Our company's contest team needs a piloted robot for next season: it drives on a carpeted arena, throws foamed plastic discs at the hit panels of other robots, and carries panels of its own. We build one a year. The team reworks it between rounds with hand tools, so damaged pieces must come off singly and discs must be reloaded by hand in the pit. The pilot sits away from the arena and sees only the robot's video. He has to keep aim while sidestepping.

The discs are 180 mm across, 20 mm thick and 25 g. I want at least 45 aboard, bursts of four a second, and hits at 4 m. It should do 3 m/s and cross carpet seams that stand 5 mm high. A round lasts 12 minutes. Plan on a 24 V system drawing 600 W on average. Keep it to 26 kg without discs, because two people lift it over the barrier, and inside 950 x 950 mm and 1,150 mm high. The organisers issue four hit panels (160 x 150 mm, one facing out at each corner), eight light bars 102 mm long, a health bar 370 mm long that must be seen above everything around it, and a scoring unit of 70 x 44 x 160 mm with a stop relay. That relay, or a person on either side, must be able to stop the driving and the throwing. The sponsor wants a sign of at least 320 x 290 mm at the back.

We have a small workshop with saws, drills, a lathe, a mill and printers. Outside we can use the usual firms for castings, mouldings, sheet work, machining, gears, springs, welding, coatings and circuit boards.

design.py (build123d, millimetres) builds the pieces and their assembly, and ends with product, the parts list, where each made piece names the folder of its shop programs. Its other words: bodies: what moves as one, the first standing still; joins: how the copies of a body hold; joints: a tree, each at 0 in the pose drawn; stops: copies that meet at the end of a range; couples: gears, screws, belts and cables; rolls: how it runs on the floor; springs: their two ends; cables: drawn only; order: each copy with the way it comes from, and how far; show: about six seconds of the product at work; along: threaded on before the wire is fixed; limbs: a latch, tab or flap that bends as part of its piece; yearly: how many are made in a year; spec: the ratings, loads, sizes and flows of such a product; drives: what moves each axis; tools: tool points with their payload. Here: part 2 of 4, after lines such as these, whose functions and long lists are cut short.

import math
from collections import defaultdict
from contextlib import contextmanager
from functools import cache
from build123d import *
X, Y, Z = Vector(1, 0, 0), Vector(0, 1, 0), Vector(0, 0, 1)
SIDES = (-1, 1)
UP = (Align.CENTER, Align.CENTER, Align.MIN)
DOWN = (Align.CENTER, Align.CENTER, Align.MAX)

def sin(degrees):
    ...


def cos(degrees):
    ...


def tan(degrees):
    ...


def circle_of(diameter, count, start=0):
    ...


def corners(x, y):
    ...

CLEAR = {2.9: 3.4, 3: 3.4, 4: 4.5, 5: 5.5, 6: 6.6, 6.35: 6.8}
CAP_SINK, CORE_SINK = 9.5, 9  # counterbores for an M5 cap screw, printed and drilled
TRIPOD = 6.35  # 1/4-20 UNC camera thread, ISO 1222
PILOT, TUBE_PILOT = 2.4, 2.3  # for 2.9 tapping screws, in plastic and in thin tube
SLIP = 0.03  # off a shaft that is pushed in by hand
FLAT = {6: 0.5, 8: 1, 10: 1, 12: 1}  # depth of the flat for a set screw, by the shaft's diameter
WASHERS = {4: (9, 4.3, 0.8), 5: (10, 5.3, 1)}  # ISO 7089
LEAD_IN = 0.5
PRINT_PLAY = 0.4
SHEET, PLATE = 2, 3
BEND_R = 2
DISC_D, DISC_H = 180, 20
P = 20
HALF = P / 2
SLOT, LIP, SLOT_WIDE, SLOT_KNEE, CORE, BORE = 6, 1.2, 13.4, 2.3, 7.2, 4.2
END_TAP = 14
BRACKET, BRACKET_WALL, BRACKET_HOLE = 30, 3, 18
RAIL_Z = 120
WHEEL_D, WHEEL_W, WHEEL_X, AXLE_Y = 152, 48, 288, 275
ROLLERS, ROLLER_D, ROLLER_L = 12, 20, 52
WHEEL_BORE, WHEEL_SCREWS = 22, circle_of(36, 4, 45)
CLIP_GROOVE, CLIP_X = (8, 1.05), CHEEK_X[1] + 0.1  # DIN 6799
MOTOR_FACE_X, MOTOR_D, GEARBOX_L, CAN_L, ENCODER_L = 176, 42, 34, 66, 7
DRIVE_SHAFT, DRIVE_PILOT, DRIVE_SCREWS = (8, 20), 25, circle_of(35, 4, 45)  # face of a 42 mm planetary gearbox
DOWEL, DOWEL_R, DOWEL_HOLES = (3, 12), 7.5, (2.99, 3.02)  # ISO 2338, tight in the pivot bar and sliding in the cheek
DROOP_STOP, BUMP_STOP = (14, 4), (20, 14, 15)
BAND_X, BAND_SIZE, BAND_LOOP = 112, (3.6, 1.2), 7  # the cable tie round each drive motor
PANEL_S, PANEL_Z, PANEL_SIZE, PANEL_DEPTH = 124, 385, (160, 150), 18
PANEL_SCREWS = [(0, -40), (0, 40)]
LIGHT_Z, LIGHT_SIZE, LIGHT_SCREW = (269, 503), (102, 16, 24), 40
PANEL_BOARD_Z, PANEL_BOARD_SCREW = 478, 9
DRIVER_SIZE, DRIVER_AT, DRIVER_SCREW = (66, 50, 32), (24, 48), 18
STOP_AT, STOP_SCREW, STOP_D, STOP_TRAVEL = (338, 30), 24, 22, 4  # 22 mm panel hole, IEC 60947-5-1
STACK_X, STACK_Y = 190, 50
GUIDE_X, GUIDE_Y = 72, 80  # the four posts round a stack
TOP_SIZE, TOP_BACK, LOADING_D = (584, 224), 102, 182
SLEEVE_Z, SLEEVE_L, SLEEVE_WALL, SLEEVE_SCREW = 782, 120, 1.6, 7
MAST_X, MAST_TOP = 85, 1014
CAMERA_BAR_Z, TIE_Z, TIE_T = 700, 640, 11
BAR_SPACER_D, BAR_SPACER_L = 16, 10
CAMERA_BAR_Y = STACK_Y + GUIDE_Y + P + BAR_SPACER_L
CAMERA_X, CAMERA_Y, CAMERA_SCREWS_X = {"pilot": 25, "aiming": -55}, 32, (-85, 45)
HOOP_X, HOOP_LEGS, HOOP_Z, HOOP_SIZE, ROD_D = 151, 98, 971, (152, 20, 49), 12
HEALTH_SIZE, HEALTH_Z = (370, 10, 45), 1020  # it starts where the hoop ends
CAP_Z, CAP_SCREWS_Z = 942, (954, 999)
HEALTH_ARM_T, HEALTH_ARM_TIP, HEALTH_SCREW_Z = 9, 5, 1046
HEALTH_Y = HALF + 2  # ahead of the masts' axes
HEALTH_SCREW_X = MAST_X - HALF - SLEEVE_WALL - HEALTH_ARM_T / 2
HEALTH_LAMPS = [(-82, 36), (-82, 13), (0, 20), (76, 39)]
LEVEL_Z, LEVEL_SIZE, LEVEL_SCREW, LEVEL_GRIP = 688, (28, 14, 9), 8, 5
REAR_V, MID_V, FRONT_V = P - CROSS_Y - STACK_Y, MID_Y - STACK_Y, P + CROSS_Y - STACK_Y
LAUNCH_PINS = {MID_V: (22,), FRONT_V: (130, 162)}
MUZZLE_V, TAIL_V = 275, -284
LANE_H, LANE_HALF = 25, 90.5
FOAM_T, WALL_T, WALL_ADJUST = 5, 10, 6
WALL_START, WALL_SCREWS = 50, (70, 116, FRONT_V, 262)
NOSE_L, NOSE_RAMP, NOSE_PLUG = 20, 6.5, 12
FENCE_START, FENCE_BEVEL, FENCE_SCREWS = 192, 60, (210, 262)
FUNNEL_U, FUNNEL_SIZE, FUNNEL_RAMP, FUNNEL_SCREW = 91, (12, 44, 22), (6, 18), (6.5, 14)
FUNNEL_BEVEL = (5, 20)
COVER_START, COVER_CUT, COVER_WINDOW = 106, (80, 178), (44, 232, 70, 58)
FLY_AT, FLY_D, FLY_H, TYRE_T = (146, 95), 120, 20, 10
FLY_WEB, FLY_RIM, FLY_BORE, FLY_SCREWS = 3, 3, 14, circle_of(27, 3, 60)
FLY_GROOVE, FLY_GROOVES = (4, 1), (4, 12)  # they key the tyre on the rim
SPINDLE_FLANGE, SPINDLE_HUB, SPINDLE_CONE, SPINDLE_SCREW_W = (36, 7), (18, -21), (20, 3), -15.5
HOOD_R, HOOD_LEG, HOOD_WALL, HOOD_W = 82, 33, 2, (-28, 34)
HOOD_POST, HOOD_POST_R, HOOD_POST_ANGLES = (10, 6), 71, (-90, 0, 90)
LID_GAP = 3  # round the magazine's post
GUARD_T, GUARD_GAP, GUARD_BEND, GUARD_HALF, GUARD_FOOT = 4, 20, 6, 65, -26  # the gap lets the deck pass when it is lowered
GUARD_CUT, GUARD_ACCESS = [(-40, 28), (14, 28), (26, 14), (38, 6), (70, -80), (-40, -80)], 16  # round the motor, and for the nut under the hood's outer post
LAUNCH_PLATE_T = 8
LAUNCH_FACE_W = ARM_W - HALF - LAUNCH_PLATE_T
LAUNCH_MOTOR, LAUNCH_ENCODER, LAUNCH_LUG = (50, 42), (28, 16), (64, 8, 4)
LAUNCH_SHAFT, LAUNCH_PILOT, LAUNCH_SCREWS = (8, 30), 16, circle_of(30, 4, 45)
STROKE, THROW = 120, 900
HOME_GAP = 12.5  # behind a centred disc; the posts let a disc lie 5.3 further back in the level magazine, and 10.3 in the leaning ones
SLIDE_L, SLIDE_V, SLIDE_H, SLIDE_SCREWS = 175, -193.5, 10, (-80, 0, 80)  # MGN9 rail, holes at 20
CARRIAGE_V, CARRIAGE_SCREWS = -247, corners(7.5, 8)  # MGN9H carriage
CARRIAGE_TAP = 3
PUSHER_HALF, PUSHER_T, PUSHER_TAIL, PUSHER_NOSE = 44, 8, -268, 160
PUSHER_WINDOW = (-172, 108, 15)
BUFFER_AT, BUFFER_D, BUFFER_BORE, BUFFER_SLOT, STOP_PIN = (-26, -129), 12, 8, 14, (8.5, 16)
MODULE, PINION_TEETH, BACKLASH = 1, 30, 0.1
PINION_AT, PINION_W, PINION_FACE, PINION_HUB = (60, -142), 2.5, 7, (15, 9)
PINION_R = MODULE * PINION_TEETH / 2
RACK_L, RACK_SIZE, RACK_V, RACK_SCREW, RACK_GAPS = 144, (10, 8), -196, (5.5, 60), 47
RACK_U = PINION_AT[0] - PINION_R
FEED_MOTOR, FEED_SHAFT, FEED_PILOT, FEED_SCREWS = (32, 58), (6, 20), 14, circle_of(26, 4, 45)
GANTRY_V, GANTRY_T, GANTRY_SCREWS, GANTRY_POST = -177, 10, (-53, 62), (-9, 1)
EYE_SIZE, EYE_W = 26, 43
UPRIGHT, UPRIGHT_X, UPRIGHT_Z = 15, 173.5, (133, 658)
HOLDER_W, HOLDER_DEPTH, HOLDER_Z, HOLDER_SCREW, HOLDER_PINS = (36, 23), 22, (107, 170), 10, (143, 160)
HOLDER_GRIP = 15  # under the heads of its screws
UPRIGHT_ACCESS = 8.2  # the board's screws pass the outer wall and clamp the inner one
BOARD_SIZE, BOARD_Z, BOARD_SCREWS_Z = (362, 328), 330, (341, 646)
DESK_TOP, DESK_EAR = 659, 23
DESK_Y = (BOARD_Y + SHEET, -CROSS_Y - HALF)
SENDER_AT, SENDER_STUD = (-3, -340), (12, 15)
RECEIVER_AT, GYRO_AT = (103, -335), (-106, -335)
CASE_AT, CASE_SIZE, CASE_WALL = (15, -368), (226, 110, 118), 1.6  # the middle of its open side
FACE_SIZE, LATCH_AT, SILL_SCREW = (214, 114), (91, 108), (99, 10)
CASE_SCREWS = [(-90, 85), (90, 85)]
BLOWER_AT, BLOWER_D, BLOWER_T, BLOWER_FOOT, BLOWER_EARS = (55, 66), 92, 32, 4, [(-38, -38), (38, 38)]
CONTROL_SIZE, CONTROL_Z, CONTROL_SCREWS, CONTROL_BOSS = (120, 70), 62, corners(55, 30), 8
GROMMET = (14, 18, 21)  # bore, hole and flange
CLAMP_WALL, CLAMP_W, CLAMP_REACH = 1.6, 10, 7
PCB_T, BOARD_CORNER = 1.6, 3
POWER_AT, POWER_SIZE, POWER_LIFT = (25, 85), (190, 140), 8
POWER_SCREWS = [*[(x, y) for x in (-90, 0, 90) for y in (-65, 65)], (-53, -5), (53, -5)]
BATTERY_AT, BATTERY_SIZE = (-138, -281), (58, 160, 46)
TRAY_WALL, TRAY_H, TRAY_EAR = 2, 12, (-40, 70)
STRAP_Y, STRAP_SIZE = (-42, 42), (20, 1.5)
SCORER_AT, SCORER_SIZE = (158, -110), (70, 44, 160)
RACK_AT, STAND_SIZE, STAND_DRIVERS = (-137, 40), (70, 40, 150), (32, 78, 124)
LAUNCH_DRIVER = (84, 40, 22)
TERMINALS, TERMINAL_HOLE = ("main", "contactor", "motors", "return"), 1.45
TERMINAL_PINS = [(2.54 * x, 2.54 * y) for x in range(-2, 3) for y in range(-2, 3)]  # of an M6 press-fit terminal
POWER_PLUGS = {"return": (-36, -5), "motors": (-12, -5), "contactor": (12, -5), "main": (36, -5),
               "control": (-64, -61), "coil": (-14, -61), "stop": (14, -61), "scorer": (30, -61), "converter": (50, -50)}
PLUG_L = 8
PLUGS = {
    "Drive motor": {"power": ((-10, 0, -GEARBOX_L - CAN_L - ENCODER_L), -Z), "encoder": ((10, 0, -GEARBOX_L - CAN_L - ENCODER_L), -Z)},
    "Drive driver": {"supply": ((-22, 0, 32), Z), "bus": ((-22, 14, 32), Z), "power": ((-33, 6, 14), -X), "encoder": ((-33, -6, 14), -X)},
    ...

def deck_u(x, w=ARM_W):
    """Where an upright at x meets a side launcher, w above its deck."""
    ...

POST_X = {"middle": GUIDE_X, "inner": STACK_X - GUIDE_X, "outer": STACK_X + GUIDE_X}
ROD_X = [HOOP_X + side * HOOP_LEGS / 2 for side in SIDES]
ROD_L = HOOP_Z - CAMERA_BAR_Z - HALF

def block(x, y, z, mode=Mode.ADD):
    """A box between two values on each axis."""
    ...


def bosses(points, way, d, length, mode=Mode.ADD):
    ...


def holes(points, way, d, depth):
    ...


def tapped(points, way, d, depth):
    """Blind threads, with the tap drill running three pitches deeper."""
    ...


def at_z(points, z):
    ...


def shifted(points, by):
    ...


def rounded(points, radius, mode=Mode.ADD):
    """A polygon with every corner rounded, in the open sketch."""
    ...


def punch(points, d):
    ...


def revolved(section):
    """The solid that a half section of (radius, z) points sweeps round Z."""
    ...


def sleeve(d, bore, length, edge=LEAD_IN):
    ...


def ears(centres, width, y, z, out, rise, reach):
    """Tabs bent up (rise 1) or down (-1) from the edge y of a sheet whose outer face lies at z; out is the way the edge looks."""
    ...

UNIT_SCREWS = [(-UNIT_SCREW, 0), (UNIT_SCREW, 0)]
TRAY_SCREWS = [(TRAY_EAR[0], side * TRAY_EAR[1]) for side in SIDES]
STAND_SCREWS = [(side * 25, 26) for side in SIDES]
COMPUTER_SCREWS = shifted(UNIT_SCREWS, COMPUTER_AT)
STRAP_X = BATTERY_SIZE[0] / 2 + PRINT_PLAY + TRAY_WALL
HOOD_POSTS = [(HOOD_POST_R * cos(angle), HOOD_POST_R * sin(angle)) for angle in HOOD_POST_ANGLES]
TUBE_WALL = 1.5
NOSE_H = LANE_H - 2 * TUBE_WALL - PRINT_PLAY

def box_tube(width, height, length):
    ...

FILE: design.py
def make_wall_nose():
    """Plugged into the wall's end, it leads the disc up to the foam; x is across from the wall's middle, y along it."""
    back, face, plug = -WALL_T / 2, WALL_T / 2 + FOAM_T, (WALL_T - PRINT_PLAY) / 2 - TUBE_WALL
    with BuildPart() as part:
        with BuildSketch():
            Polygon((back, 0), (back, -4), (face - NOSE_RAMP - 2, -NOSE_L), (face - NOSE_RAMP, -NOSE_L), (face, -1), (face, 0),
                    (plug, 0), (plug, NOSE_PLUG - 1), (plug - 1, NOSE_PLUG), (1 - plug, NOSE_PLUG), (-plug, NOSE_PLUG - 1), (-plug, 0), align=None)
        extrude(amount=NOSE_H)
    return part.part


def make_lane_fence():
    """Guides the disc past the wheel; its first end is cut aslant, away from the lane at -y."""
    with BuildPart() as part:
        add(box_tube(LANE_H, WALL_T, MUZZLE_V - FENCE_START + P).moved(Pos(0, 0, -P)))
        split(bisect_by=Plane((0, 0, 0), z_dir=(0, sin(FENCE_BEVEL), cos(FENCE_BEVEL))), keep=Keep.TOP)
        holes([(-LANE_H / 2, 0, v - FENCE_START) for v in FENCE_SCREWS], X, CLEAR[4], LANE_H)
    return part.part


def make_disc_funnel():
    """Its face toward the disc is at x = 0, and y is w; the ramp brings a dropping disc in line with the lane's wall, and the foot holds it there on a leaning deck."""
    (width, length, height), (run, rise), (deep, long) = FUNNEL_SIZE, FUNNEL_RAMP, FUNNEL_BEVEL
    with BuildPart() as part:
        with BuildSketch():
            Polygon((0, 0), (width, 0), (width, height - 10), (run + 1.5, height), (run, height), (0, height - rise), align=None)
        extrude(amount=length / 2, both=True)
        with BuildSketch(Plane.XZ):  # the bevelled ends let a disc swing past the nose of a wall that is set right in
            Polygon((0, length / 2 - long), (deep, length / 2), (0, length / 2), align=None)
            mirror(about=Plane.XZ)
        extrude(amount=-height, mode=Mode.SUBTRACT)
        holes([(FUNNEL_SCREW[0], 0, side * FUNNEL_SCREW[1]) for side in SIDES], Y, PILOT, 10)
    return part.part


def make_stop_pin():
    """Tapped M4 right through; it carries the pusher's rubber buffer."""
    return sleeve(STOP_PIN[0], 4, STOP_PIN[1])


def make_wall_foam():
    with BuildPart() as part:
        with BuildSketch():
            RectangleRounded(MUZZLE_V - WALL_START, LANE_H - 2, 1)
        extrude(amount=FOAM_T)
    return part.part


FLY_CORE = FLY_D - 2 * TYRE_T


def rim_section():
    """The rim's outside from the web up, with the grooves that the tyre fills."""
    rim, (wide, deep) = FLY_CORE / 2, FLY_GROOVE
    return [(rim, 0), *[point for z in FLY_GROOVES for point in ((rim, z), (rim - deep, z), (rim - deep, z + wide), (rim, z + wide))], (rim, FLY_H)]


def make_launch_wheel():
    """A closed cup whose web lies on the spindle's flange at z = 0."""
    hollow = FLY_CORE / 2 - FLY_RIM
    with BuildPart() as part:
        add(revolved([(FLY_BORE / 2 + LEAD_IN, 0), *rim_section(), (hollow, FLY_H), (hollow, FLY_WEB), (FLY_BORE / 2, FLY_WEB), (FLY_BORE / 2, LEAD_IN)]))
        holes(at_z(FLY_SCREWS, 0), Z, CLEAR[4], FLY_WEB)
    return part.part


def make_launch_tyre():
    """Vulcanised on the wheel's primed rim. The wheel is then balanced to grade G 2.5 and proved at 7500 rpm; the balancing holes are left out"""
    with BuildPart() as part:
        add(revolved([*rim_section()[::-1], (FLY_D / 2, 0), (FLY_D / 2, FLY_H)]))
        fillet(part.edges().filter_by(GeomType.CIRCLE).group_by(SortBy.RADIUS)[-1], 1.5)
    return part.part


SHAFT_END_W = LAUNCH_FACE_W + LAUNCH_SHAFT[1]
SPINDLE_TOP = FLY_WEB + 1


def make_spindle():
    """z is w; it is pushed home on the end of the motor's shaft, which sets the wheel's height."""
    (hub, low), (flange, thick), (cone, cone_h) = SPINDLE_HUB, SPINDLE_FLANGE, SPINDLE_CONE
    bore, pilot = LAUNCH_SHAFT[0] / 2, (FLY_BORE - SLIP) / 2
    with BuildPart() as part:
        add(revolved([(0, SHAFT_END_W), (bore, SHAFT_END_W), (bore, low + LEAD_IN), (bore + LEAD_IN, low), (hub / 2 - LEAD_IN, low), (hub / 2, low + LEAD_IN), (hub / 2, -thick - cone_h), (cone / 2, -thick),
                      (flange / 2, -thick), (flange / 2, 0), (pilot, 0), (pilot, SPINDLE_TOP - LEAD_IN), (pilot - LEAD_IN, SPINDLE_TOP), (0, SPINDLE_TOP)]))
        holes(at_z(FLY_SCREWS, 0), -Z, 4, thick)
        holes([(0, 0, SPINDLE_SCREW_W)], X, 5, hub)
    return part.part


LAUNCH_HOLES = [(u, v) for v, row in LAUNCH_PINS.items() for u in row]


def make_launch_plate():
    """A beam under the middle and the front arm, with the motor on it; x is u and y is v."""
    (u, v), half, tail = FLY_AT, LAUNCH_MOTOR[0] / 2, LAUNCH_PINS[MID_V][0]
    with BuildPart() as part:
        with BuildSketch():
            rounded([(tail - 12, MID_V - 4), (tail + 3, MID_V - 13), (u - 4, v - 27), (u + half, v - 18), (u + half, FRONT_V + HALF), (u - half, FRONT_V + HALF), (u - half, v + 8)], 6)
            with Locations((u, (v + FRONT_V) / 2 + 4)):
                RectangleRounded(24, 22, 8, mode=Mode.SUBTRACT)
            punch([FLY_AT], LAUNCH_PILOT + 0.3)
            punch(shifted(LAUNCH_SCREWS, FLY_AT), CLEAR[4])
            punch(LAUNCH_HOLES, CLEAR[5])
        extrude(amount=LAUNCH_PLATE_T)
    return part.part


def make_hood():
    """A skirt round the wheel; z is w, and its three posts stand on the deck."""
    (low, top), (post, web), radius = HOOD_W, HOOD_POST, HOOD_R - HOOD_WALL / 2
    with BuildPart() as part:
        with BuildSketch(Plane.XY.offset(low)):
            with BuildLine():
                Line((-HOOD_LEG, -radius), (0, -radius))
                CenterArc((0, 0), radius, -90, 180)
                Line((0, radius), (-HOOD_LEG, radius))
            trace(line_width=HOOD_WALL)
        extrude(amount=top - low, dir=Z)
        with BuildSketch():
            with Locations(*[Pos(*at) * Rot(0, 0, angle) for at, angle in zip(HOOD_POSTS, HOOD_POST_ANGLES)]):
                Circle(post / 2)
                Rectangle(radius - HOOD_POST_R, web, align=(Align.MIN, Align.CENTER))
            punch(HOOD_POSTS, CLEAR[4])
        extrude(amount=top)
    return part.part


def hood_lid(post_u):
    """Covers the whole wheel, from the stack to the lane's cover, with a notch for the magazine's post; x is u and y is v."""
    (u, v), edge = FLY_AT, COVER_CUT[0] - 4
    with BuildPart() as part:
        with BuildSketch() as plan:
            with BuildLine():
                Polyline((u, v + HOOD_R), (edge, v + HOOD_R), (edge, GUIDE_Y), (95, 62), (108, 40), (u - HOOD_LEG, v - HOOD_R), (u, v - HOOD_R))
                CenterArc(FLY_AT, HOOD_R, -90, 180)
            make_face()
            with Locations((post_u + LID_GAP, GUIDE_Y)):
                Rectangle(2 * P, P + 2 * LID_GAP, align=(Align.MAX, Align.CENTER), mode=Mode.SUBTRACT)
            fillet(plan.vertices().filter_by(lambda corner: corner.X < u - 1), 2)
            punch(shifted(HOOD_POSTS, FLY_AT), CLEAR[4])
        extrude(amount=SHEET)
    return part.part


def make_level_lid():
    return hood_lid(GUIDE_X + HALF)


def make_leaning_lid():
    return hood_lid(deck_u(POST_X["outer"] + HALF, HOOD_W[1] + SHEET))


def hood_guard(hand):
    """Stands outside a side hood, its foot under the launch plate at z = 0; x and y count from the wheel's axis. One blank serves both sides, bent up one way or the other."""
    middle, radius = HOOD_R + GUARD_GAP + GUARD_T / 2, GUARD_BEND + GUARD_T / 2
    with BuildPart() as part:
        with BuildSketch(Plane.XZ.offset(GUARD_HALF)):
            with BuildLine():
                foot = Line((GUARD_FOOT, -GUARD_T / 2), (middle - radius, -GUARD_T / 2))
                bend = JernArc(foot @ 1, foot % 1, radius, 90)
                PolarLine(bend @ 1, HOOD_W[1] - LAUNCH_FACE_W - GUARD_BEND, 90)
            trace(line_width=GUARD_T)
        extrude(amount=2 * GUARD_HALF, dir=Y)
        fillet(part.edges().filter_by(Axis.X).group_by(Axis.Z)[-1], 10)
        with BuildSketch():
            rounded([(x, hand * y) for x, y in GUARD_CUT], 5)
        extrude(amount=-GUARD_T, mode=Mode.SUBTRACT)
        holes([(u - FLY_AT[0], hand * (FRONT_V - FLY_AT[1]), 0) for u in LAUNCH_PINS[FRONT_V]], -Z, CLEAR[5], GUARD_T)
        holes([(*HOOD_POSTS[1], 0)], -Z, GUARD_ACCESS, GUARD_T)
    return part.part


def make_left_hood_guard():
    return hood_guard(-1)


def make_right_hood_guard():
    return hood_guard(1)


RACK_HOLES = [(side * (RACK_U - RACK_SCREW[0]), RACK_V + way * RACK_SCREW[1]) for side in SIDES for way in SIDES]
PUSHER_HOLES = [*shifted(CARRIAGE_SCREWS, (0, CARRIAGE_V)), *RACK_HOLES]
PUSHER_SLOTS = [(side * BUFFER_AT[0], BUFFER_AT[1] - STROKE / 2) for side in SIDES]
PUSHER_SINK = (6, 4.5)


def make_pusher():
    """x is u and y is v, its top at z = 0. It takes the rack on either side, and a slot's ends meet the rubber buffer."""
    with BuildPart() as part:
        with BuildSketch() as plan:
            Rectangle(2 * PUSHER_HALF, -PUSHER_TAIL, align=(Align.CENTER, Align.MAX))
            with Locations((0, PUSHER_NOSE - DISC_D / 2 - HOME_GAP)):
                Circle(PUSHER_NOSE, mode=Mode.SUBTRACT)
            fillet(plan.vertices().filter_by(lambda corner: abs(corner.X) > 1), 4)
            with Locations(*PUSHER_SLOTS):
                SlotOverall(STROKE + BUFFER_D, BUFFER_SLOT, rotation=90, mode=Mode.SUBTRACT)
            with Locations((0, PUSHER_WINDOW[0])):
                SlotOverall(*PUSHER_WINDOW[1:], rotation=90, mode=Mode.SUBTRACT)
        extrude(amount=-PUSHER_T)
        with Locations(*PUSHER_HOLES):
            CounterBoreHole(CLEAR[3] / 2, PUSHER_SINK[0] / 2, PUSHER_SINK[1])
    return part.part


def make_rack():
    """Along y, its pitch line on x = 0 and its teeth toward +x."""
    half = math.pi * MODULE / 4 + BACKLASH / 2
    root, tip = half - 1.25 * MODULE * tan(20), half + 2 * MODULE * tan(20)
    with BuildPart() as part:
        with BuildSketch():
            with Locations((MODULE, 0)):
                Rectangle(RACK_SIZE[0], RACK_L, align=(Align.MAX, Align.CENTER))
            with GridLocations(0, math.pi * MODULE, 1, RACK_GAPS):
                Polygon((-1.25 * MODULE, -root), (2 * MODULE, -tip), (2 * MODULE, tip), (-1.25 * MODULE, root), align=None, mode=Mode.SUBTRACT)
            punch([(-RACK_SCREW[0], side * RACK_SCREW[1]) for side in SIDES], 3)
        extrude(amount=RACK_SIZE[1])
    return part.part


def make_pinion():
    """Involute teeth, one of them on +x, as is the set screw."""
    base, root, tip = PINION_R * cos(20), PINION_R - 1.25 * MODULE, PINION_R + MODULE

    def flank(radius, tooth, side):
        roll = math.acos(min(base / radius, 1))
        half = (math.pi * MODULE / 2 - BACKLASH) / (2 * PINION_R) + tan(20) - math.radians(20) - math.tan(roll) + roll
        turn = 2 * math.pi * tooth / PINION_TEETH + side * half
        return radius * math.cos(turn), radius * math.sin(turn)

    with BuildPart() as part:
        with BuildSketch():
            with BuildLine():
                for tooth in range(PINION_TEETH):
                    for side in SIDES:
                        Line(flank(root, tooth, side), flank(base, tooth, side))
                        ThreePointArc(flank(base, tooth, side), flank(PINION_R, tooth, side), flank(tip, tooth, side))
                    Line(flank(tip, tooth, -1), flank(tip, tooth, 1))
                    Line(flank(root, tooth, 1), flank(root, tooth + 1, -1))
            make_face()
        extrude(amount=PINION_FACE)
        bosses([(0, 0, PINION_FACE)], Z, *PINION_HUB)
        holes([(0, 0, 0)], Z, FEED_SHAFT[0], PINION_FACE + PINION_HUB[1])
        chamfer(part.edges().filter_by(lambda edge: edge.is_closed).group_by(SortBy.RADIUS)[0], LEAD_IN)
        holes([(0, 0, PINION_FACE + PINION_HUB[1] / 2)], X, 4, PINION_HUB[0])
    return part.part


def make_gantry():
    """Bridges the pusher and carries the disc sensor; x is u and y is w."""
    clear, beam = SLIDE_H + PUSHER_T + 3, SLIDE_H + PUSHER_T + 10
    inner, outer = GANTRY_SCREWS
    with BuildPart() as part:
        with BuildSketch():
            Polygon((inner - 5, 0), (inner + 5, 0), (inner + 5, clear), (outer - 12, clear), (outer - 12, 0), (outer + 26, 0), (outer + 26, 4), (outer - 2, beam + 5), (outer - 8, beam + 5), (outer - 22, beam),
                    (GANTRY_POST[1], beam), (GANTRY_POST[1], 63), (GANTRY_POST[0], 63), (GANTRY_POST[0], beam), (inner - 5, beam), align=None)
        extrude(amount=GANTRY_T)
        holes([(u, 0, GANTRY_T / 2) for u in GANTRY_SCREWS], Y, PILOT, 10)
        holes([(GANTRY_POST[0], EYE_W, GANTRY_T / 2)], X, CLEAR[3], GANTRY_POST[1] - GANTRY_POST[0])
    return part.part


# ---------------------------------------------------------------- tower

GUIDES = [(centre + x, y) for centre in (-STACK_X, 0, STACK_X) for x, y in corners(GUIDE_X, GUIDE_Y)]


def make_top_plate():
    """The middle stack at the origin; the discs are loaded through it."""
    with BuildPart() as part:
        with BuildSketch():
            with Locations((0, TOP_SIZE[1] / 2 - TOP_BACK)):
                RectangleRounded(*TOP_SIZE, 12)
            punch([(centre, 0) for centre in (-STACK_X, 0, STACK_X)], LOADING_D)
            punch(GUIDES, CLEAR[5])
            punch([(x, CAMERA_BAR_Y - STACK_Y) for x in ROD_X], ROD_D + 0.3)
        extrude(amount=SHEET)
    return part.part


def collar(length, floor=0):
    """Slides over a post whose axis is z, and bears on it toward +x."""
    with BuildPart() as part:
        with BuildSketch(Plane((-PRINT_PLAY / 2, 0, 0))):
            RectangleRounded(P + PRINT_PLAY + 2 * SLEEVE_WALL, P + PRINT_PLAY + 2 * SLEEVE_WALL, 2.5)
        extrude(amount=length + floor)
        with BuildSketch(Plane((-PRINT_PLAY / 2, 0, 0))):
            RectangleRounded(P + PRINT_PLAY, P + PRINT_PLAY, 0.8)
        extrude(amount=length, mode=Mode.SUBTRACT)
    return part.part


def make_guide_sleeve():
    with BuildPart() as part:
        add(collar(SLEEVE_L))
        holes([(0, 0, SLEEVE_SCREW)], X, CLEAR[4], P)
    return part.part


def make_mast_cap():
    with BuildPart() as part:
        add(collar(MAST_TOP - CAP_Z, SHEET))
        holes([(0, 0, z - CAP_Z) for z in CAP_SCREWS_Z], X, CLEAR[5], P)
    return part.part


def make_health_arm():
    """x runs forward from the mast's axis and y is the height above the floor."""
    front, top = HEALTH_Y, HEALTH_SCREW_Z + 8
    with BuildPart() as part:
        with BuildSketch():
            Polygon((-HALF, CAP_Z), (front, CAP_Z), (front, top), (front - HEALTH_ARM_TIP, top), (front - HEALTH_ARM_TIP, HEALTH_SCREW_Z - 12), (-HALF, MAST_TOP), align=None)
            punch([(0, z) for z in CAP_SCREWS_Z], CLEAR[5])
        extrude(amount=HEALTH_ARM_T)
        holes([(front, HEALTH_SCREW_Z, HEALTH_ARM_T / 2)], -X, CLEAR[4], HEALTH_ARM_TIP)
    return part.part


def make_side_tie():
    """Joins the front and the rear guide of a side magazine, and bows out round the discs."""
    half = [(GUIDE_Y - 30, 5), (GUIDE_Y - 12, 0), (GUIDE_Y + HALF, 0), (GUIDE_Y + HALF, TIE_T)]
    with BuildPart() as part:
        with BuildSketch():
            rounded([*half, *[(-x, y) for x, y in half[::-1]]], 2)
        extrude(amount=HALF, both=True)
        holes([(side * GUIDE_Y, 0, 0) for side in SIDES], Y, CLEAR[5], TIE_T)
    return part.part


def make_bar_spacer():
    """Holds the camera bar off a front guide."""
    return sleeve(BAR_SPACER_D, CLEAR[5], BAR_SPACER_L)


def make_camera_plate():
    """y counts from the camera bar's axis."""
    with BuildPart() as part:
        with BuildSketch():
            rounded([(-100, -HALF), (60, -HALF), (50, CAMERA_Y + 14), (-90, CAMERA_Y + 14)], 5)
            with Locations((sum(CAMERA_SCREWS_X) / 2, 3)):
                SlotOverall(104, 14, mode=Mode.SUBTRACT)
            punch([(x, 0) for x in CAMERA_SCREWS_X], CLEAR[5])
            punch([(x, CAMERA_Y) for x in CAMERA_X.values()], CLEAR[TRIPOD])
        extrude(amount=PLATE)
    return part.part


def make_hoop_rod():
    with BuildPart() as part:
        Cylinder(ROD_D / 2, ROD_L, align=UP)
        tapped([(0, 0, 0)], Z, 5, END_TAP)
        tapped([(0, 0, ROD_L)], -Z, 5, END_TAP)
    return part.part


HOOP_FOOT = 10


def make_hoop():
    """x is across and y is up."""
    width, depth, height = HOOP_SIZE
    leg = HOOP_LEGS / 2
    half = [(leg - 9, height - 12), (leg - 9, 0), (width / 2, 0), (width / 2, HOOP_FOOT), (leg + 9, HOOP_FOOT), (leg + 9, height - 8), (leg + 11, height)]
    with BuildPart() as part:
        with BuildSketch():
            rounded([*half, *[(-x, y) for x, y in half[::-1]]], 2)
        extrude(amount=depth)
        holes([(side * leg, 0, depth / 2) for side in SIDES], Y, CLEAR[5], height)
        with BuildSketch(Plane.XZ.offset(-HOOP_FOOT)):  # teardrop counterbores
            with Locations(*[(side * leg, depth / 2) for side in SIDES]):
                Circle(CAP_SINK / 2)
                Rectangle(CAP_SINK / 2, CAP_SINK / 2, rotation=45, align=(Align.MIN, Align.MIN))
        extrude(amount=-height, mode=Mode.SUBTRACT)
    return part.part


# ---------------------------------------------------------------- sponsor board

def make_upright_holder():
    """The upright's axis is z, the height above the floor; the end rail lies toward +y."""
    half = HOLDER_DEPTH / 2
    with BuildPart() as part:
        block((-HOLDER_W[0] / 2, HOLDER_W[0] / 2), (-half, half), (HOLDER_Z[0], UPRIGHT_Z[0]))
        block((-HOLDER_W[1] / 2, HOLDER_W[1] / 2), (-half, half), (UPRIGHT_Z[0], HOLDER_Z[1]))
        fillet(part.edges().filter_by(Axis.Z), 2)
        with BuildSketch(Plane((0, PRINT_PLAY / 2, UPRIGHT_Z[0]))):
            Rectangle(UPRIGHT + PRINT_PLAY, UPRIGHT + PRINT_PLAY)
        extrude(amount=HOLDER_Z[1] - UPRIGHT_Z[0], mode=Mode.SUBTRACT)
        screws = [(side * HOLDER_SCREW, -half, RAIL_Z) for side in SIDES]
        holes(screws, Y, CLEAR[5], HOLDER_DEPTH)
        holes(screws, Y, CAP_SINK, HOLDER_DEPTH - HOLDER_GRIP)
        holes([(0, -half, z) for z in HOLDER_PINS], Y, CLEAR[2.9], half)
    return part.part


def make_upright():
    with BuildPart() as part:
        add(box_tube(UPRIGHT, UPRIGHT, UPRIGHT_Z[1] - UPRIGHT_Z[0]))
        holes([(0, -UPRIGHT / 2, z - UPRIGHT_Z[0]) for z in BOARD_SCREWS_Z], Y, CLEAR[4], UPRIGHT)
        holes([(0, -UPRIGHT / 2, z - UPRIGHT_Z[0]) for z in BOARD_SCREWS_Z], Y, UPRIGHT_ACCESS, UPRIGHT / 2)
        holes([(0, -UPRIGHT / 2, z - UPRIGHT_Z[0]) for z in HOLDER_PINS], Y, TUBE_PILOT, UPRIGHT / 2)
    return part.part


def make_sponsor_board():
    """y is the height above the floor."""
    with BuildPart() as part:
        with BuildSketch():
            with Locations((0, BOARD_Z + BOARD_SIZE[1] / 2)):
                RectangleRounded(*BOARD_SIZE, 2)
            punch([(side * UPRIGHT_X, z) for side in SIDES for z in BOARD_SCREWS_Z], CLEAR[4])
        extrude(amount=SHEET)
    return part.part


DESK_EDGES = (DESK_Y[0] + BEND_R + SHEET, DESK_Y[1] - BEND_R - SHEET)
DESK_SCREW = DESK_TOP - BOARD_SCREWS_Z[1]
GYRO_SCREWS = [(0, -10), (0, 10)]


def make_sender_shelf():
    """Spans from the board to the masts, its top at z = 0."""
    rear, front = DESK_EDGES
    wide, narrow = UPRIGHT_X + UPRIGHT / 2, MAST_X + HALF
    half = [(wide, rear), (wide, rear + 12), (135, rear + 75), (narrow, front - 20), (narrow, front)]
    with BuildPart() as part:
        with BuildSketch():
            Polygon(*half, *[(-x, y) for x, y in half[::-1]], align=None)
            rounded([(-105, rear + 84), (105, rear + 84), (74, front - 18), (-74, front - 18)], 10, Mode.SUBTRACT)
            with Locations(*[(x, SENDER_AT[1]) for x in (-58, 48)]):
                RectangleRounded(46, 54, 10, mode=Mode.SUBTRACT)
            punch([SENDER_AT], CLEAR[TRIPOD])
            punch([*shifted(UNIT_SCREWS, RECEIVER_AT), *shifted(GYRO_SCREWS, GYRO_AT)], CLEAR[3])
        extrude(amount=-SHEET)
        ears([side * UPRIGHT_X for side in SIDES], UPRIGHT, rear, 0, -1, -1, DESK_EAR)
        ears([side * MAST_X for side in SIDES], P, front, 0, 1, -1, DESK_EAR)
        holes([(side * UPRIGHT_X, DESK_Y[0], -DESK_SCREW) for side in SIDES], Y, CLEAR[4], SHEET)
        holes([(side * MAST_X, DESK_Y[1], -DESK_SCREW) for side in SIDES], -Y, CLEAR[5], SHEET)
    return part.part


def make_sender_stud():
    return sleeve(SENDER_STUD[0], CLEAR[TRIPOD], SENDER_STUD[1])


# ---------------------------------------------------------------- electronics bay

LATCHES = [(way * LATCH_AT[0], LATCH_AT[1]) for way in (-1, 0, 1)]
SILL_SCREWS = [(side * SILL_SCREW[0], SILL_SCREW[1]) for side in SIDES]
CONTROL_Y = CASE_SIZE[1] - CASE_WALL - CONTROL_BOSS
GLAND_Y = CASE_SIZE[1] - 44
CASE_GLANDS = [(side * x, GLAND_Y) for side in SIDES for x in (18, 42, 70)]


def make_case():
    """Open toward -y, standing on z = 0; the bosses on its back wall carry the controller board."""
    width, depth, height = CASE_SIZE
    with BuildPart() as part:
        with BuildSketch(Plane.XZ):
            with Locations((0, height / 2)):
                RectangleRounded(width, height, 6)
        extrude(amount=-depth)
        with BuildSketch(Plane.XZ):
            with Locations((0, height / 2)):
                RectangleRounded(width - 2 * CASE_WALL, height - 2 * CASE_WALL, 6 - CASE_WALL)
            with Locations(*[(x, z + 4) for x, z in LATCHES], *[(x, z - 4) for x, z in SILL_SCREWS]):
                SlotCenterToCenter(8, 8, rotation=90, mode=Mode.SUBTRACT)
                Rectangle(8, 11, mode=Mode.SUBTRACT)
        extrude(amount=CASE_WALL - depth, mode=Mode.SUBTRACT)
        holes([(x, 0, z) for x, z in (*LATCHES, *SILL_SCREWS)], Y, PILOT, 12)
        board = [(x, CONTROL_Y, CONTROL_Z + z) for x, z in CONTROL_SCREWS]
        bosses(board, Y, 8, CONTROL_BOSS)
        holes(board, Y, PILOT, CONTROL_BOSS + CASE_WALL)
        holes(at_z(CASE_SCREWS, 0), Z, CLEAR[4], CASE_WALL)
        holes(at_z(COMPUTER_SCREWS, 0), Z, CLEAR[3], CASE_WALL)
        holes(at_z(CASE_GLANDS, height), -Z, GROMMET[1], CASE_WALL)
        holes([(width / 2, *BLOWER_AT)], -X, 24, CASE_WALL)
        holes([(width / 2, y, z) for y, z in shifted(circle_of(44, 6), BLOWER_AT)], -X, 14, CASE_WALL)
        holes([(width / 2, y, z) for y, z in shifted(BLOWER_EARS, BLOWER_AT)], -X, CLEAR[4], CASE_WALL)
        with BuildSketch(Plane.YZ.offset(-width / 2)):
            with Locations((depth / 2, height / 2)), GridLocations(0, 10, 1, 7):
                SlotOverall(60, 4)
        extrude(amount=CASE_WALL, mode=Mode.SUBTRACT)
    return part.part


def case_front():
    with Locations((0, 2 + FACE_SIZE[1] / 2)):
        RectangleRounded(*FACE_SIZE, 4)
    punch([*LATCHES, *SILL_SCREWS], CLEAR[2.9])


def make_case_face():
    with BuildPart() as part:
        with BuildSketch():
            case_front()
            punch([(0, 58)], 46)
            rounded([(-12, 85), (12, 85), (16, 99), (-16, 99)], 3, Mode.SUBTRACT)
            rounded([(-14, 16), (14, 16), (10, 30), (-10, 30)], 3, Mode.SUBTRACT)
            for side in SIDES:
                with Locations((side * 52, 63)):
                    RectangleRounded(29, 44, 5, mode=Mode.SUBTRACT)
                for window in ([(26, 14), (78, 14), (68, 35), (36, 35)], [(34, 91), (70, 91), (79, 110), (25, 110)], [(100, 30), (100, 96), (80, 80), (80, 48)]):
                    rounded([(side * x, y) for x, y in window], 3, Mode.SUBTRACT)
        extrude(amount=SHEET)
    return part.part


def make_case_window():
    with BuildPart() as part:
        with BuildSketch():
            case_front()
        extrude(amount=SHEET)
    return part.part


SILL_T, LATCH_T = 4, 4


def make_case_sill():
    half = [(FACE_SIZE[0] / 2, 0), (FACE_SIZE[0] / 2, 29), (84, 29), (68, 8), (16, 8), (16, 21)]
    with BuildPart() as part:
        with BuildSketch():
            rounded([*half, *[(-x, y) for x, y in half[::-1]]], 1.5)
            punch(SILL_SCREWS, CLEAR[2.9])
        extrude(amount=SILL_T)
    return part.part


def make_case_latch():
    with BuildPart() as part:
        with BuildSketch():
            with Locations((0, -2)):
                RectangleRounded(19, 17, 2)
            punch([(0, 0)], CLEAR[2.9])
        extrude(amount=LATCH_T)
        chamfer(part.faces().sort_by(Axis.Z)[-1].outer_wire().edges(), 0.8)
    return part.part


def make_battery_tray():
    inside = [size + 2 * PRINT_PLAY for size in BATTERY_SIZE[:2]]
    with BuildPart() as part:
        with BuildSketch():
            RectangleRounded(inside[0] + 2 * TRAY_WALL, inside[1] + 2 * TRAY_WALL, 3)
        extrude(amount=TRAY_H)
        with BuildSketch():
            with Locations(*[(x + 4, y) for x, y in TRAY_SCREWS]):
                SlotCenterToCenter(8, 14)
        extrude(amount=PLATE)
        with BuildSketch(Plane.XY.offset(TRAY_WALL)):
            RectangleRounded(*inside, 1)
        extrude(amount=TRAY_H, mode=Mode.SUBTRACT)
        with BuildSketch():
            RectangleRounded(inside[0] - P, inside[1] - 2 * P, 8)
        extrude(amount=TRAY_WALL, mode=Mode.SUBTRACT)
        holes(at_z(TRAY_SCREWS, 0), Z, CLEAR[4], PLATE)
    return part.part


def make_driver_stand():
    """An angle whose upright face, at y = 0, carries the three launcher drivers."""
    width, foot, height = STAND_SIZE
    with BuildPart() as part:
        block((-width / 2, width / 2), (BEND_R + SHEET, foot), (0, SHEET))
        ears([0], width, BEND_R + SHEET, 0, -1, 1, height)
        holes(at_z(STAND_SCREWS, 0), Z, CLEAR[4], SHEET)
        holes([(x, 0, z) for x, _ in UNIT_SCREWS for z in STAND_DRIVERS], Y, CLEAR[3], SHEET)
    return part.part


def circuit_board(size, screws, pins=()):
    with BuildPart() as part:
        with BuildSketch():
            RectangleRounded(*size, BOARD_CORNER)
            punch(screws, 3.2)
            if pins:
                punch(pins, TERMINAL_HOLE)
        extrude(amount=PCB_T)
    return part.part


def make_power_board():
    return circuit_board(POWER_SIZE, POWER_SCREWS, [pin for name in TERMINALS for pin in shifted(TERMINAL_PINS, POWER_PLUGS[name])])


def make_controller_board():
    return circuit_board(CONTROL_SIZE, CONTROL_SCREWS)


# ---------------------------------------------------------------- standard parts

CAP_HEADS = {3: (5.5, 2.5), 4: (7, 3), 5: (8.5, 4), 6: (10, 5), TRIPOD: (9.5, 4.8)}
BUTTON_HEADS = {3: (5.7, 1.65, 2), 4: (7.6, 2.2, 2.5), 5: (9.5, 2.75, 3), 6: (10.5, 3.3, 4)}
NUTS = {3: (5.5, 2.4, 4), 4: (7, 3.2, 5), 5: (8, 4.7, 6.2)}


def shank(d, length):
    return [(0, -length), (d * 0.38, -length), (d / 2, d * 0.12 - length), (d / 2, 0)]


def hex_socket(top, across, depth):
    with BuildSketch(Plane.XY.offset(top), mode=Mode.PRIVATE) as socket:
        RegularPolygon(across / 2, 6, major_radius=False)
    extrude(socket.sketch, amount=-depth, mode=Mode.SUBTRACT)


def make_cap_screw(d, length):
    head, key = CAP_HEADS[d]
    with BuildPart() as part:
        add(revolved([*shank(d, length), (head / 2, 0), (head / 2, d * 0.9), (head * 0.45, d), (0, d)]))
        hex_socket(d, key, d * 0.55)
    return part.part


def make_button_screw(d, length):
    head, height, key = BUTTON_HEADS[d]
    with BuildPart() as part:
        with BuildSketch(Plane.XZ):
            with BuildLine():
                Polyline((key * 0.65, height), (0, height), *shank(d, length), (head / 2, 0), (head / 2, height * 0.15))
                ThreePointArc((head / 2, height * 0.15), (head * 0.37, height * 0.7), (key * 0.65, height))
            make_face()
        revolve(axis=Axis.Z)
        hex_socket(height, key, height * 0.6)
    return part.part


def make_set_screw(d, length):
    with BuildPart() as part:
        add(revolved([*shank(d, length), (0, 0)]))
        hex_socket(0, d / 2, 2)
    return part.part


def make_tapping_screw(length):
    with BuildPart() as part:
        add(revolved([(0, -length), (0.3, -length), (1.45, 2.3 - length), (1.45, 0), (2.75, 0), (2.75, 1.4), (1.8, 2.4), (0, 2.4)]))
        block((-1.4, 1.4), (-0.35, 0.35), (1.1, 2.4), Mode.SUBTRACT)
        block((-0.35, 0.35), (-1.4, 1.4), (1.1, 2.4), Mode.SUBTRACT)
    return part.part


def make_lock_nut(d):
    across, metal, height = NUTS[d]
    with BuildPart() as part:
        with BuildSketch():
            RegularPolygon(across / 2, 6, major_radius=False)
        extrude(amount=metal)
        Cylinder(across * 0.47, height, align=UP)
        holes([(0, 0, 0)], Z, d, height)
    return part.part


def ring(d, bore, height):
    with BuildPart() as part:
        Cylinder(d / 2, height, align=UP)
        holes([(0, 0, 0)], Z, bore, height)
    return part.part


def make_washer(d):
    return ring(*WASHERS[d])


def make_dowel():
    return revolved([(0, 0), (DOWEL[0] * 0.4, 0), (DOWEL[0] / 2, 0.3), (DOWEL[0] / 2, DOWEL[1] - 0.3), (DOWEL[0] * 0.4, DOWEL[1]), (0, DOWEL[1])])

def make_bump_stop():
    """Stands round the spring under the end rail, and cushions the arm's tongue."""
    return ring(*BUMP_STOP)


BAND_EYE = MOTOR_D / 2 + 1 + BAND_LOOP / 2


def make_cable_tie():
    """Round a drive motor, with the motor's leads under it toward -x."""
    (width, thick), can = BAND_SIZE, MOTOR_D / 2 + 1
    slant = math.degrees(math.acos((can - BAND_LOOP / 2) / BAND_EYE))
    with BuildPart() as part:
        with BuildSketch():
            for grow, mode in ((thick, Mode.ADD), (0, Mode.SUBTRACT)):
                big, small = can + grow, BAND_LOOP / 2 + grow
                Circle(big, mode=mode)
                with Locations((-BAND_EYE, 0)):
                    Circle(small, mode=mode)
                Polygon(*[(x - radius * cos(slant), side * radius * sin(slant)) for x, radius, side in ((0, big, 1), (-BAND_EYE, small, 1), (-BAND_EYE, small, -1), (0, big, -1))], align=None, mode=mode)
        extrude(amount=width / 2, both=True)
        block((can + thick / 2, can + 5), (-3, 3), (-3, 3))
    return part.part


def make_grommet():
    """Its groove holds a wall that lies under z = 0."""
    bore, hole, flange = (d / 2 for d in GROMMET)
    return revolved([(bore, 1.5), (flange, 1.5), (flange, 0), (hole, 0), (hole, -CASE_WALL), (flange, -CASE_WALL), (hole, -CASE_WALL - 2), (bore, -CASE_WALL - 2)])


def clamp_eye(d):
    """The middle of a cable clamp's loop, from its screw."""
    return Vector(CLAMP_REACH + d / 2, 0, d / 2 + CLAMP_WALL)


def make_cable_clamp(d):
    with BuildPart() as part:
        block((-CLAMP_W / 2, clamp_eye(d).X), (-CLAMP_W / 2, CLAMP_W / 2), (0, CLAMP_WALL))
        bosses([clamp_eye(d) - Y * CLAMP_W / 2], Y, d + 2 * CLAMP_WALL - 0.2, CLAMP_W)
        holes([clamp_eye(d) - Y * CLAMP_W / 2], Y, d, CLAMP_W)
        holes([(0, 0, 0)], Z, CLEAR[4], CLAMP_WALL)
    return part.part


def make_board_spacer():
    return ring(6, 3.2, POWER_LIFT)


def make_clip():
    with BuildPart() as part:
        add(ring(16, CLIP_GROOVE[0], 1))
        with BuildSketch():
            Polygon((0, -3.4), (4, -3.4), (8, -5), (8, 5), (4, 3.4), (0, 3.4), align=None)
        extrude(amount=1, mode=Mode.SUBTRACT)
    return part.part


def race(bearing):
    return bearing[0] + 0.32 * (bearing[1] - bearing[0])


def make_inner_ring(bearing):
    return ring(race(bearing), bearing[0], bearing[2])


def make_outer_ring(bearing):
    """With its balls and the shields, which lie just under its faces."""
    bore, outer, width = race(bearing) / 2 + 0.05, bearing[1] / 2, bearing[2]
    return revolved([(bore, 0.3), (outer - 2, 0.3), (outer - 2, 0), (outer - 0.3, 0), (outer, 0.3), (outer, width - 0.3), (outer - 0.3, width), (outer - 2, width), (outer - 2, width - 0.3), (bore, width - 0.3)])


NUT_DEPTH = (0.4, 4.6)


def make_slot_nut(d):
    """Slides along x in a slot that opens at z = 0."""
    half = [(2.85, -NUT_DEPTH[0]), (2.85, -LIP), (6, -LIP), (6, -2.6), (4, -NUT_DEPTH[1])]
    with BuildPart() as part:
        with BuildSketch(Plane.YZ):
            Polygon(*half[::-1], *[(-y, z) for y, z in half], align=None)
        extrude(amount=5, both=True)
        holes([(0, 0, 0)], -Z, d, 5)
    return part.part


def make_bracket():
    """Its legs run along +x and +z from the corner."""
    with BuildPart() as part:
        with BuildSketch(Plane.XZ):
            Polygon((0, 0), (BRACKET, 0), (BRACKET, BRACKET_WALL), (BRACKET_WALL, BRACKET), (0, BRACKET), align=None)
        extrude(amount=HALF - 0.5, both=True)
        block((BRACKET_WALL, BRACKET), (2.5 - HALF, HALF - 2.5), (BRACKET_WALL, BRACKET), Mode.SUBTRACT)
        holes([(BRACKET_HOLE, 0, 0)], Z, CLEAR[5], BRACKET_WALL)
        holes([(0, 0, BRACKET_HOLE)], X, CLEAR[5], BRACKET_WALL)
    return part.part


def make_end_cap():
    with BuildPart() as part:
        with BuildSketch():
            RectangleRounded(P, P, 1.5)
        extrude(amount=4)
        chamfer(part.edges().group_by(Axis.Z)[-1], 1)
        bosses([(0, 0, 0)], -Z, BORE + 0.04, 7)  # the peg has crush ribs
    return part.part


# ---------------------------------------------------------------- bought units

def plugs(piece):
    """Each socket of a unit, with its latched plug in it."""
    for at, way in PLUGS[piece].values():
        with Locations(Plane(Vector(at) - way, z_dir=way, x_dir=Y if abs(way.X) else X)):
            Box(9, 7, 5, align=UP)
            Box(7, 6, PLUG_L + 1, align=UP)


def housing(size, radius, thread=None, screws=UNIT_SCREWS):
    """A box on z = 0 with rounded upright edges and its threads underneath."""
    with BuildSketch(mode=Mode.PRIVATE) as plan:
        RectangleRounded(size[0], size[1], radius)
    extrude(plan.sketch, amount=size[2])
    if thread:
        holes(at_z(screws, 0), Z, thread, UNIT_TAP)


UNIT_TAP, CORE_DEEP = 7, 9
DRIVE_CORE, LAUNCH_CORE, FEED_CORE = (26, 6), (24, 26), (18, 4)


def core_room(shaft, core):
    holes([(0, 0, 2)], -Z, shaft + 0.1, CORE_DEEP + 2)
    holes([(0, 0, 0.05 - CORE_DEEP)], -Z, core[0] + 1, core[1] + 0.1)


def d_shaft(d, length, core, flat):
    """A motor's output, from the rotor or planet carrier (core: across, long) inside the case to its flatted end."""
    with BuildPart() as part:
        add(revolved([(0, -CORE_DEEP - core[1]), (core[0] / 2, -CORE_DEEP - core[1]), (core[0] / 2, -CORE_DEEP), (d / 2, -CORE_DEEP), (d / 2, 3), ((d - SLIP) / 2, 3), ((d - SLIP) / 2, length - LEAD_IN), (d / 2 - LEAD_IN, length), (0, length)]))
        block((d / 2 - FLAT[d], d), (-d, d), (length - flat, length), Mode.SUBTRACT)
    return part.part


ROLLER_R = (WHEEL_D - ROLLER_D) / 2


def roller_places(hand):
    return [Rot(0, 0, 360 * k / ROLLERS) * Plane((ROLLER_R, 0, 0), x_dir=X, z_dir=(0, hand, -1)).location for k in range(ROLLERS)]


def mecanum_hub(hand):
    """Two star plates on a core; each pair of tabs holds a roller's pin."""
    with BuildPart() as carrier:
        with BuildSketch(Plane.XY.offset(ROLLER_L / 2 + 0.5)):
            Circle(6)
            Rectangle(19, 12, align=(Align.MAX, Align.CENTER))
        extrude(amount=SHEET)
        mirror(about=Plane.XY)
        Cylinder(2, ROLLER_L + 2)
    with BuildPart() as part:
        Cylinder(23, WHEEL_W)
        for side in SIDES:
            bosses([(0, 0, side * WHEEL_W / 2)], Z * -side, 112, SHEET)
        with Locations(*roller_places(hand)):
            add(carrier.part)
        Cylinder(WHEEL_BORE / 2, WHEEL_W, mode=Mode.SUBTRACT)
        holes(at_z(circle_of(72, 6), -WHEEL_W / 2), Z, 18, WHEEL_W)
        holes(at_z(WHEEL_SCREWS, -WHEEL_W / 2), Z, 4, 12)
    return part.part


def make_left_mecanum_hub():
    return mecanum_hub(-1)


def make_right_mecanum_hub():
    return mecanum_hub(1)


def make_roller():
    end = WHEEL_D / 2 - math.hypot(ROLLER_R, ROLLER_L / 2 * cos(45)) - 0.2
    with BuildPart() as part:
        with BuildSketch(Plane.XZ):
            with BuildLine():
                Polyline((end, -ROLLER_L / 2), (2.05, -ROLLER_L / 2), (2.05, ROLLER_L / 2), (end, ROLLER_L / 2))
                ThreePointArc((end, ROLLER_L / 2), (ROLLER_D / 2, 0), (end, -ROLLER_L / 2))
            make_face()
        revolve(axis=Axis.Z)
    return part.part


def make_drive_gearbox():
    with BuildPart() as part:
        Cylinder(MOTOR_D / 2, GEARBOX_L, align=DOWN)
        bosses([(0, 0, 0)], Z, DRIVE_PILOT, 2)
        core_room(DRIVE_SHAFT[0], DRIVE_CORE)
        holes(at_z(DRIVE_SCREWS, 0), -Z, 4, UNIT_TAP)
    return part.part


def make_drive_motor():
    back = -GEARBOX_L - CAN_L
    with BuildPart() as part:
        bosses([(0, 0, -GEARBOX_L)], -Z, MOTOR_D, CAN_L)
        fillet(part.edges().sort_by(Axis.Z)[0], 2)
        bosses([(0, 0, -GEARBOX_L - 8)], -Z, MOTOR_D + 2, 32)
        with Locations((0, 0, back + 11)), PolarLocations(MOTOR_D / 2, 4):
            Box(6, 14, 4, mode=Mode.SUBTRACT)
        bosses([(0, 0, back)], -Z, 32, ENCODER_L)
        plugs("Drive motor")
    return part.part


def make_drive_output():
    return d_shaft(*DRIVE_SHAFT, DRIVE_CORE, 12)


def make_launch_motor():
    with BuildPart() as part:
        Cylinder(LAUNCH_MOTOR[0] / 2, LAUNCH_MOTOR[1], align=DOWN)
        chamfer(part.edges().filter_by(GeomType.CIRCLE), 1.5)
        for top in (-2, LAUNCH_LUG[2] + 2 - LAUNCH_MOTOR[1]):
            with BuildSketch(Plane.XY.offset(top)):
                SlotOverall(*LAUNCH_LUG[:2])
                punch([(side * (LAUNCH_LUG[0] - LAUNCH_LUG[1]) / 2, 0) for side in SIDES], CLEAR[3])
            extrude(amount=-LAUNCH_LUG[2])
        bosses([(0, 0, -LAUNCH_MOTOR[1])], -Z, *LAUNCH_ENCODER)
        bosses(at_z(circle_of(38, 4, 45), -LAUNCH_MOTOR[1]), -Z, 6, 3)
        bosses([(0, 0, 0)], Z, LAUNCH_PILOT, 2)
        core_room(LAUNCH_SHAFT[0], LAUNCH_CORE)
        holes(at_z(LAUNCH_SCREWS, 0), -Z, 4, UNIT_TAP)
        plugs("Launch motor")
    return part.part


def make_launch_rotor():
    return d_shaft(*LAUNCH_SHAFT, LAUNCH_CORE, 20)


def make_feed_motor():
    with BuildPart() as part:
        Cylinder(FEED_MOTOR[0] / 2, 26, align=DOWN)
        Cylinder(FEED_MOTOR[0] / 2 - 2, FEED_MOTOR[1], align=DOWN)
        bosses([(0, 0, 0)], Z, FEED_PILOT, 2)
        core_room(FEED_SHAFT[0], FEED_CORE)
        holes(at_z(FEED_SCREWS, 0), -Z, 3, UNIT_TAP)
        plugs("Feed motor")
    return part.part


def make_feed_output():
    return d_shaft(*FEED_SHAFT, FEED_CORE, 14)


def make_slide_rail():
    with BuildPart() as part:
        Box(9, SLIDE_L, 6.5, align=UP)
        for side in SIDES:
            block((side * 3.7, side * 5), (-SLIDE_L, SLIDE_L), (3.6, 5.2), Mode.SUBTRACT)
        with Locations((0, 0, 6.5)), GridLocations(0, 20, 1, 9):
            CounterBoreHole(1.75, 3, 3.5)
    return part.part


def make_carriage():
    with BuildPart() as part:
        block((-10, 10), (-20, 20), (2, SLIDE_H))
        block((-4.53, 4.53), (-20, 20), (2, 6.53), Mode.SUBTRACT)
        for side in SIDES:
            block((side * 3.73, side * 5), (-20, 20), (3.63, 5.17))
        holes(at_z(CARRIAGE_SCREWS, SLIDE_H), -Z, 3, CARRIAGE_TAP)
    return part.part


def make_buffer():
    """Stretched over the stop pin."""
    return ring(BUFFER_D, BUFFER_BORE, STOP_PIN[1])


def make_disc():
    """A shallow dish of foamed plastic, its rim down."""
    with BuildPart() as part:
        Cylinder(DISC_D / 2, DISC_H, align=UP)
        fillet(part.edges().sort_by(Axis.Z)[-1], 7)
        fillet(part.edges().sort_by(Axis.Z)[0], 2)
        holes([(0, 0, 0)], Z, DISC_D - 24, DISC_H - 6)
    return part.part


def make_disc_sensor():
    with BuildPart() as part:
        Box(EYE_SIZE, EYE_SIZE, EYE_SIZE)
        fillet(part.edges().filter_by(Axis.Y), 2)
        holes([(side * 5, EYE_SIZE / 2, 0) for side in SIDES], -Y, 7, 1.5)
        for side in SIDES:
            holes([(side * EYE_SIZE / 2, 0, 0)], X * -side, 3, UNIT_TAP)
        plugs("Disc sensor")
    return part.part


def make_home_sensor():
    with BuildPart() as part:
        housing((12, 14, 8.5), 1.5, 3, [(0, 0)])
        plugs("Home sensor")
    return part.part


def make_level_sensor():
    with BuildPart() as part:
        housing(LEVEL_SIZE, 2)
        holes([(-LEVEL_SCREW, 0, 0)], Z, CLEAR[4], LEVEL_GRIP)
        holes([(-LEVEL_SCREW, 0, LEVEL_GRIP)], Z, 8, LEVEL_SIZE[2])
        for side in SIDES:
            holes([(0, side * LEVEL_SIZE[1] / 2, LEVEL_SIZE[2] / 2)], Y * -side, 3, 3)
        plugs("Level sensor")
    return part.part


def make_drive_driver():
    with BuildPart() as part:
        housing(DRIVER_SIZE, 3, 3, [(0, side * DRIVER_SCREW) for side in SIDES])
        with Locations((10, 0, DRIVER_SIZE[2])), GridLocations(0, 7, 1, 6):
            Box(DRIVER_SIZE[0] - 20, 3.5, 10, mode=Mode.SUBTRACT)
        plugs("Drive driver")
    return part.part


def make_launcher_driver():
    with BuildPart() as part:
        housing(LAUNCH_DRIVER, 3, 3)
        with Locations((0, 0, LAUNCH_DRIVER[2])), GridLocations(0, 26, 1, 2):
            Box(LAUNCH_DRIVER[0], 4, 8, mode=Mode.SUBTRACT)
        plugs("Launcher driver")
    return part.part


def make_hit_panel():
    """Its back bears on the carrier at z = 0; y is up."""
    with BuildPart() as part:
        housing((100, 90, PANEL_DEPTH - 5), 8, 4, PANEL_SCREWS)
        with BuildSketch(Plane.XY.offset(PANEL_DEPTH - 5)):
            RectangleRounded(*PANEL_SIZE, 2)
        extrude(amount=5)
        plugs("Hit panel")
    return part.part


def make_light_bar():
    length, height, depth = LIGHT_SIZE
    with BuildPart() as part:
        with BuildSketch():
            SlotOverall(length, height)
        extrude(amount=depth - 5)
        with BuildSketch(Plane.XY.offset(depth - 5)):
            SlotOverall(length - 14, height - 4)
        extrude(amount=5)
        fillet(part.edges().group_by(Axis.Z)[-1], 3)
        holes([(side * LIGHT_SCREW, 0, 0) for side in SIDES], Z, 3, UNIT_TAP)
        plugs("Light bar")
    return part.part


def make_panel_board():
    screws = [(side * PANEL_BOARD_SCREW, 0, 0) for side in SIDES]
    with BuildPart() as part:
        block((-42, 42), (-13, 13), (4, 5.6))
        bosses(screws, Z, 6, 5.6)
        holes(screws, Z, 3, 5.6)
        with Locations((0, 0, 5.6)), GridLocations(0, 16, 1, 2):
            Box(12, 6, 2, align=UP)
        plugs("Panel board")
    return part.part


def make_health_bar():
    """Its back lies at y = 0 and its lamps shine forward."""
    length, depth, height = HEALTH_SIZE
    half = [(length / 2 - 45, 0), (length / 2, 6), (length / 2, 26), (length / 2 - 55, height)]
    with BuildPart() as part:
        with BuildSketch(Plane.XZ):
            rounded([*half, *[(-x, z) for x, z in half[::-1]]], 6)
        extrude(amount=-depth)
        block((-150, 150), (depth, depth + 3), (14, 28))
        holes([(side * HEALTH_SCREW_X, 0, HEALTH_SCREW_Z - HEALTH_Z) for side in SIDES], Y, 4, UNIT_TAP)
        holes([(x, 0, z) for x, z in HEALTH_LAMPS], Y, 3, 3)
        plugs("Health bar")
    return part.part


def make_lamp():
    with BuildPart() as part:
        Cylinder(2.5, 4, align=UP)
        fillet(part.edges().sort_by(Axis.Z)[-1], 2)
        Cylinder(1.5, 3, align=DOWN)
    return part.part


def make_stop_button():
    with BuildPart() as part:
        Cylinder(20, 8, align=UP)
        Cylinder(STOP_D / 2, 34, align=DOWN)
        holes([(0, 0, 8)], -Z, 12.1, 10 + STOP_TRAVEL)
        plugs("Stop button")
    return part.part


def make_stop_mushroom():
    with BuildPart() as part:
        bosses([(0, 0, 20)], Z, 30, 12)
        fillet(part.edges().sort_by(Axis.Z)[-1], 6)
        bosses([(0, 0, -2)], Z, 12, 22)
    return part.part


def make_stop_nut():
    return ring(29, STOP_D, 6)


def make_battery():
    with BuildPart() as part:
        Box(*BATTERY_SIZE, align=UP)
        fillet(part.edges().filter_by(Axis.Y), 4)
        fillet(part.faces().filter_by(Axis.Y).edges(), 2)
        plugs("Battery")
    return part.part


def make_strap():
    """Round the battery, its tray and the floor; z = 0 is the floor's top."""
    width, thick = STRAP_SIZE
    top = TRAY_WALL + BATTERY_SIZE[2]
    with BuildPart() as part:
        with BuildSketch(Plane.XZ):
            with Locations((0, (top - PLATE) / 2)):
                RectangleRounded(2 * (STRAP_X + thick), top + PLATE + 2 * thick, thick + 0.5)
                RectangleRounded(2 * STRAP_X, top + PLATE, 0.5, mode=Mode.SUBTRACT)
        extrude(amount=width / 2, both=True)
    return part.part


def make_main_fuse():
    with BuildPart() as part:
        housing((38, 56, 20), 4, 4)
        block((-8, 8), (-20, 20), (20, 27))
        plugs("Main fuse")
    return part.part


def make_main_switch():
    with BuildPart() as part:
        housing((44, 44, 34), 8, 4)
        bosses([(0, 0, 34)], Z, 22, 10)
        holes([(0, 0, 44)], -Z, 10.1, 16)
        holes([(0, 0, 28)], Z, 20.2, 4.1)
        plugs("Main switch")
    return part.part


def make_switch_key():
    with BuildPart() as part:
        bosses([(0, 0, 28)], Z, 10, 20)
        bosses([(0, 0, 28)], Z, 20, 4)
        with BuildSketch(Plane.XY.offset(46)):
            SlotOverall(40, 10)
        extrude(amount=12)
    return part.part


def make_contactor():
    with BuildPart() as part:
        housing((46, 40, 24), 6, 4)
        Cylinder(19.5, 52, align=UP)
        holes(at_z(UNIT_SCREWS, 0), Z, 4, UNIT_TAP)
        plugs("Contactor")
    return part.part


def make_converter():
    with BuildPart() as part:
        housing((44, 60, 22), 3, 4)
        with Locations((0, 0, 22)), GridLocations(7, 0, 5, 1):
            Box(3.5, 60, 8, mode=Mode.SUBTRACT)
        plugs("Converter")
    return part.part


def make_scoring_unit():
    with BuildPart() as part:
        housing(SCORER_SIZE, 5, 4)
        block((-22, 22), (-SCORER_SIZE[1] / 2, 1 - SCORER_SIZE[1] / 2), (136, 152), Mode.SUBTRACT)
        plugs("Scoring unit")
    return part.part


def make_computer():
    with BuildPart() as part:
        housing((92, 62, 28), 4, 3)
        with Locations((0, 0, 28)), GridLocations(0, 36, 1, 2), GridLocations(0, 7, 1, 3):
            Box(92, 3.5, 10, mode=Mode.SUBTRACT)
        plugs("Computer")
    return part.part


def make_blower():
    """It draws from the case at z = 0 and blows toward +x."""
    with BuildPart() as part:
        Cylinder(BLOWER_D / 2, BLOWER_T, align=UP)
        fillet(part.edges().sort_by(Axis.Z)[-1], 12)
        block((0, 50), (-BLOWER_D / 2, -8), (0, BLOWER_T - 8))
        block((20, 50), (2 - BLOWER_D / 2, -10), (2, BLOWER_T - 10), Mode.SUBTRACT)
        holes([(0, 0, 0)], Z, 62, BLOWER_T - 10)
        with BuildSketch():
            with Locations(*[(x * 0.93, y * 0.93) for x, y in BLOWER_EARS]):
                SlotOverall(20, 12, rotation=45)
        extrude(amount=BLOWER_FOOT)
        holes(at_z(BLOWER_EARS, 0), Z, CLEAR[4], BLOWER_FOOT)
        plugs("Blower")
    return part.part


SENDER_TOP, SENDER_LAMP = 141, (-36, 0, 114)
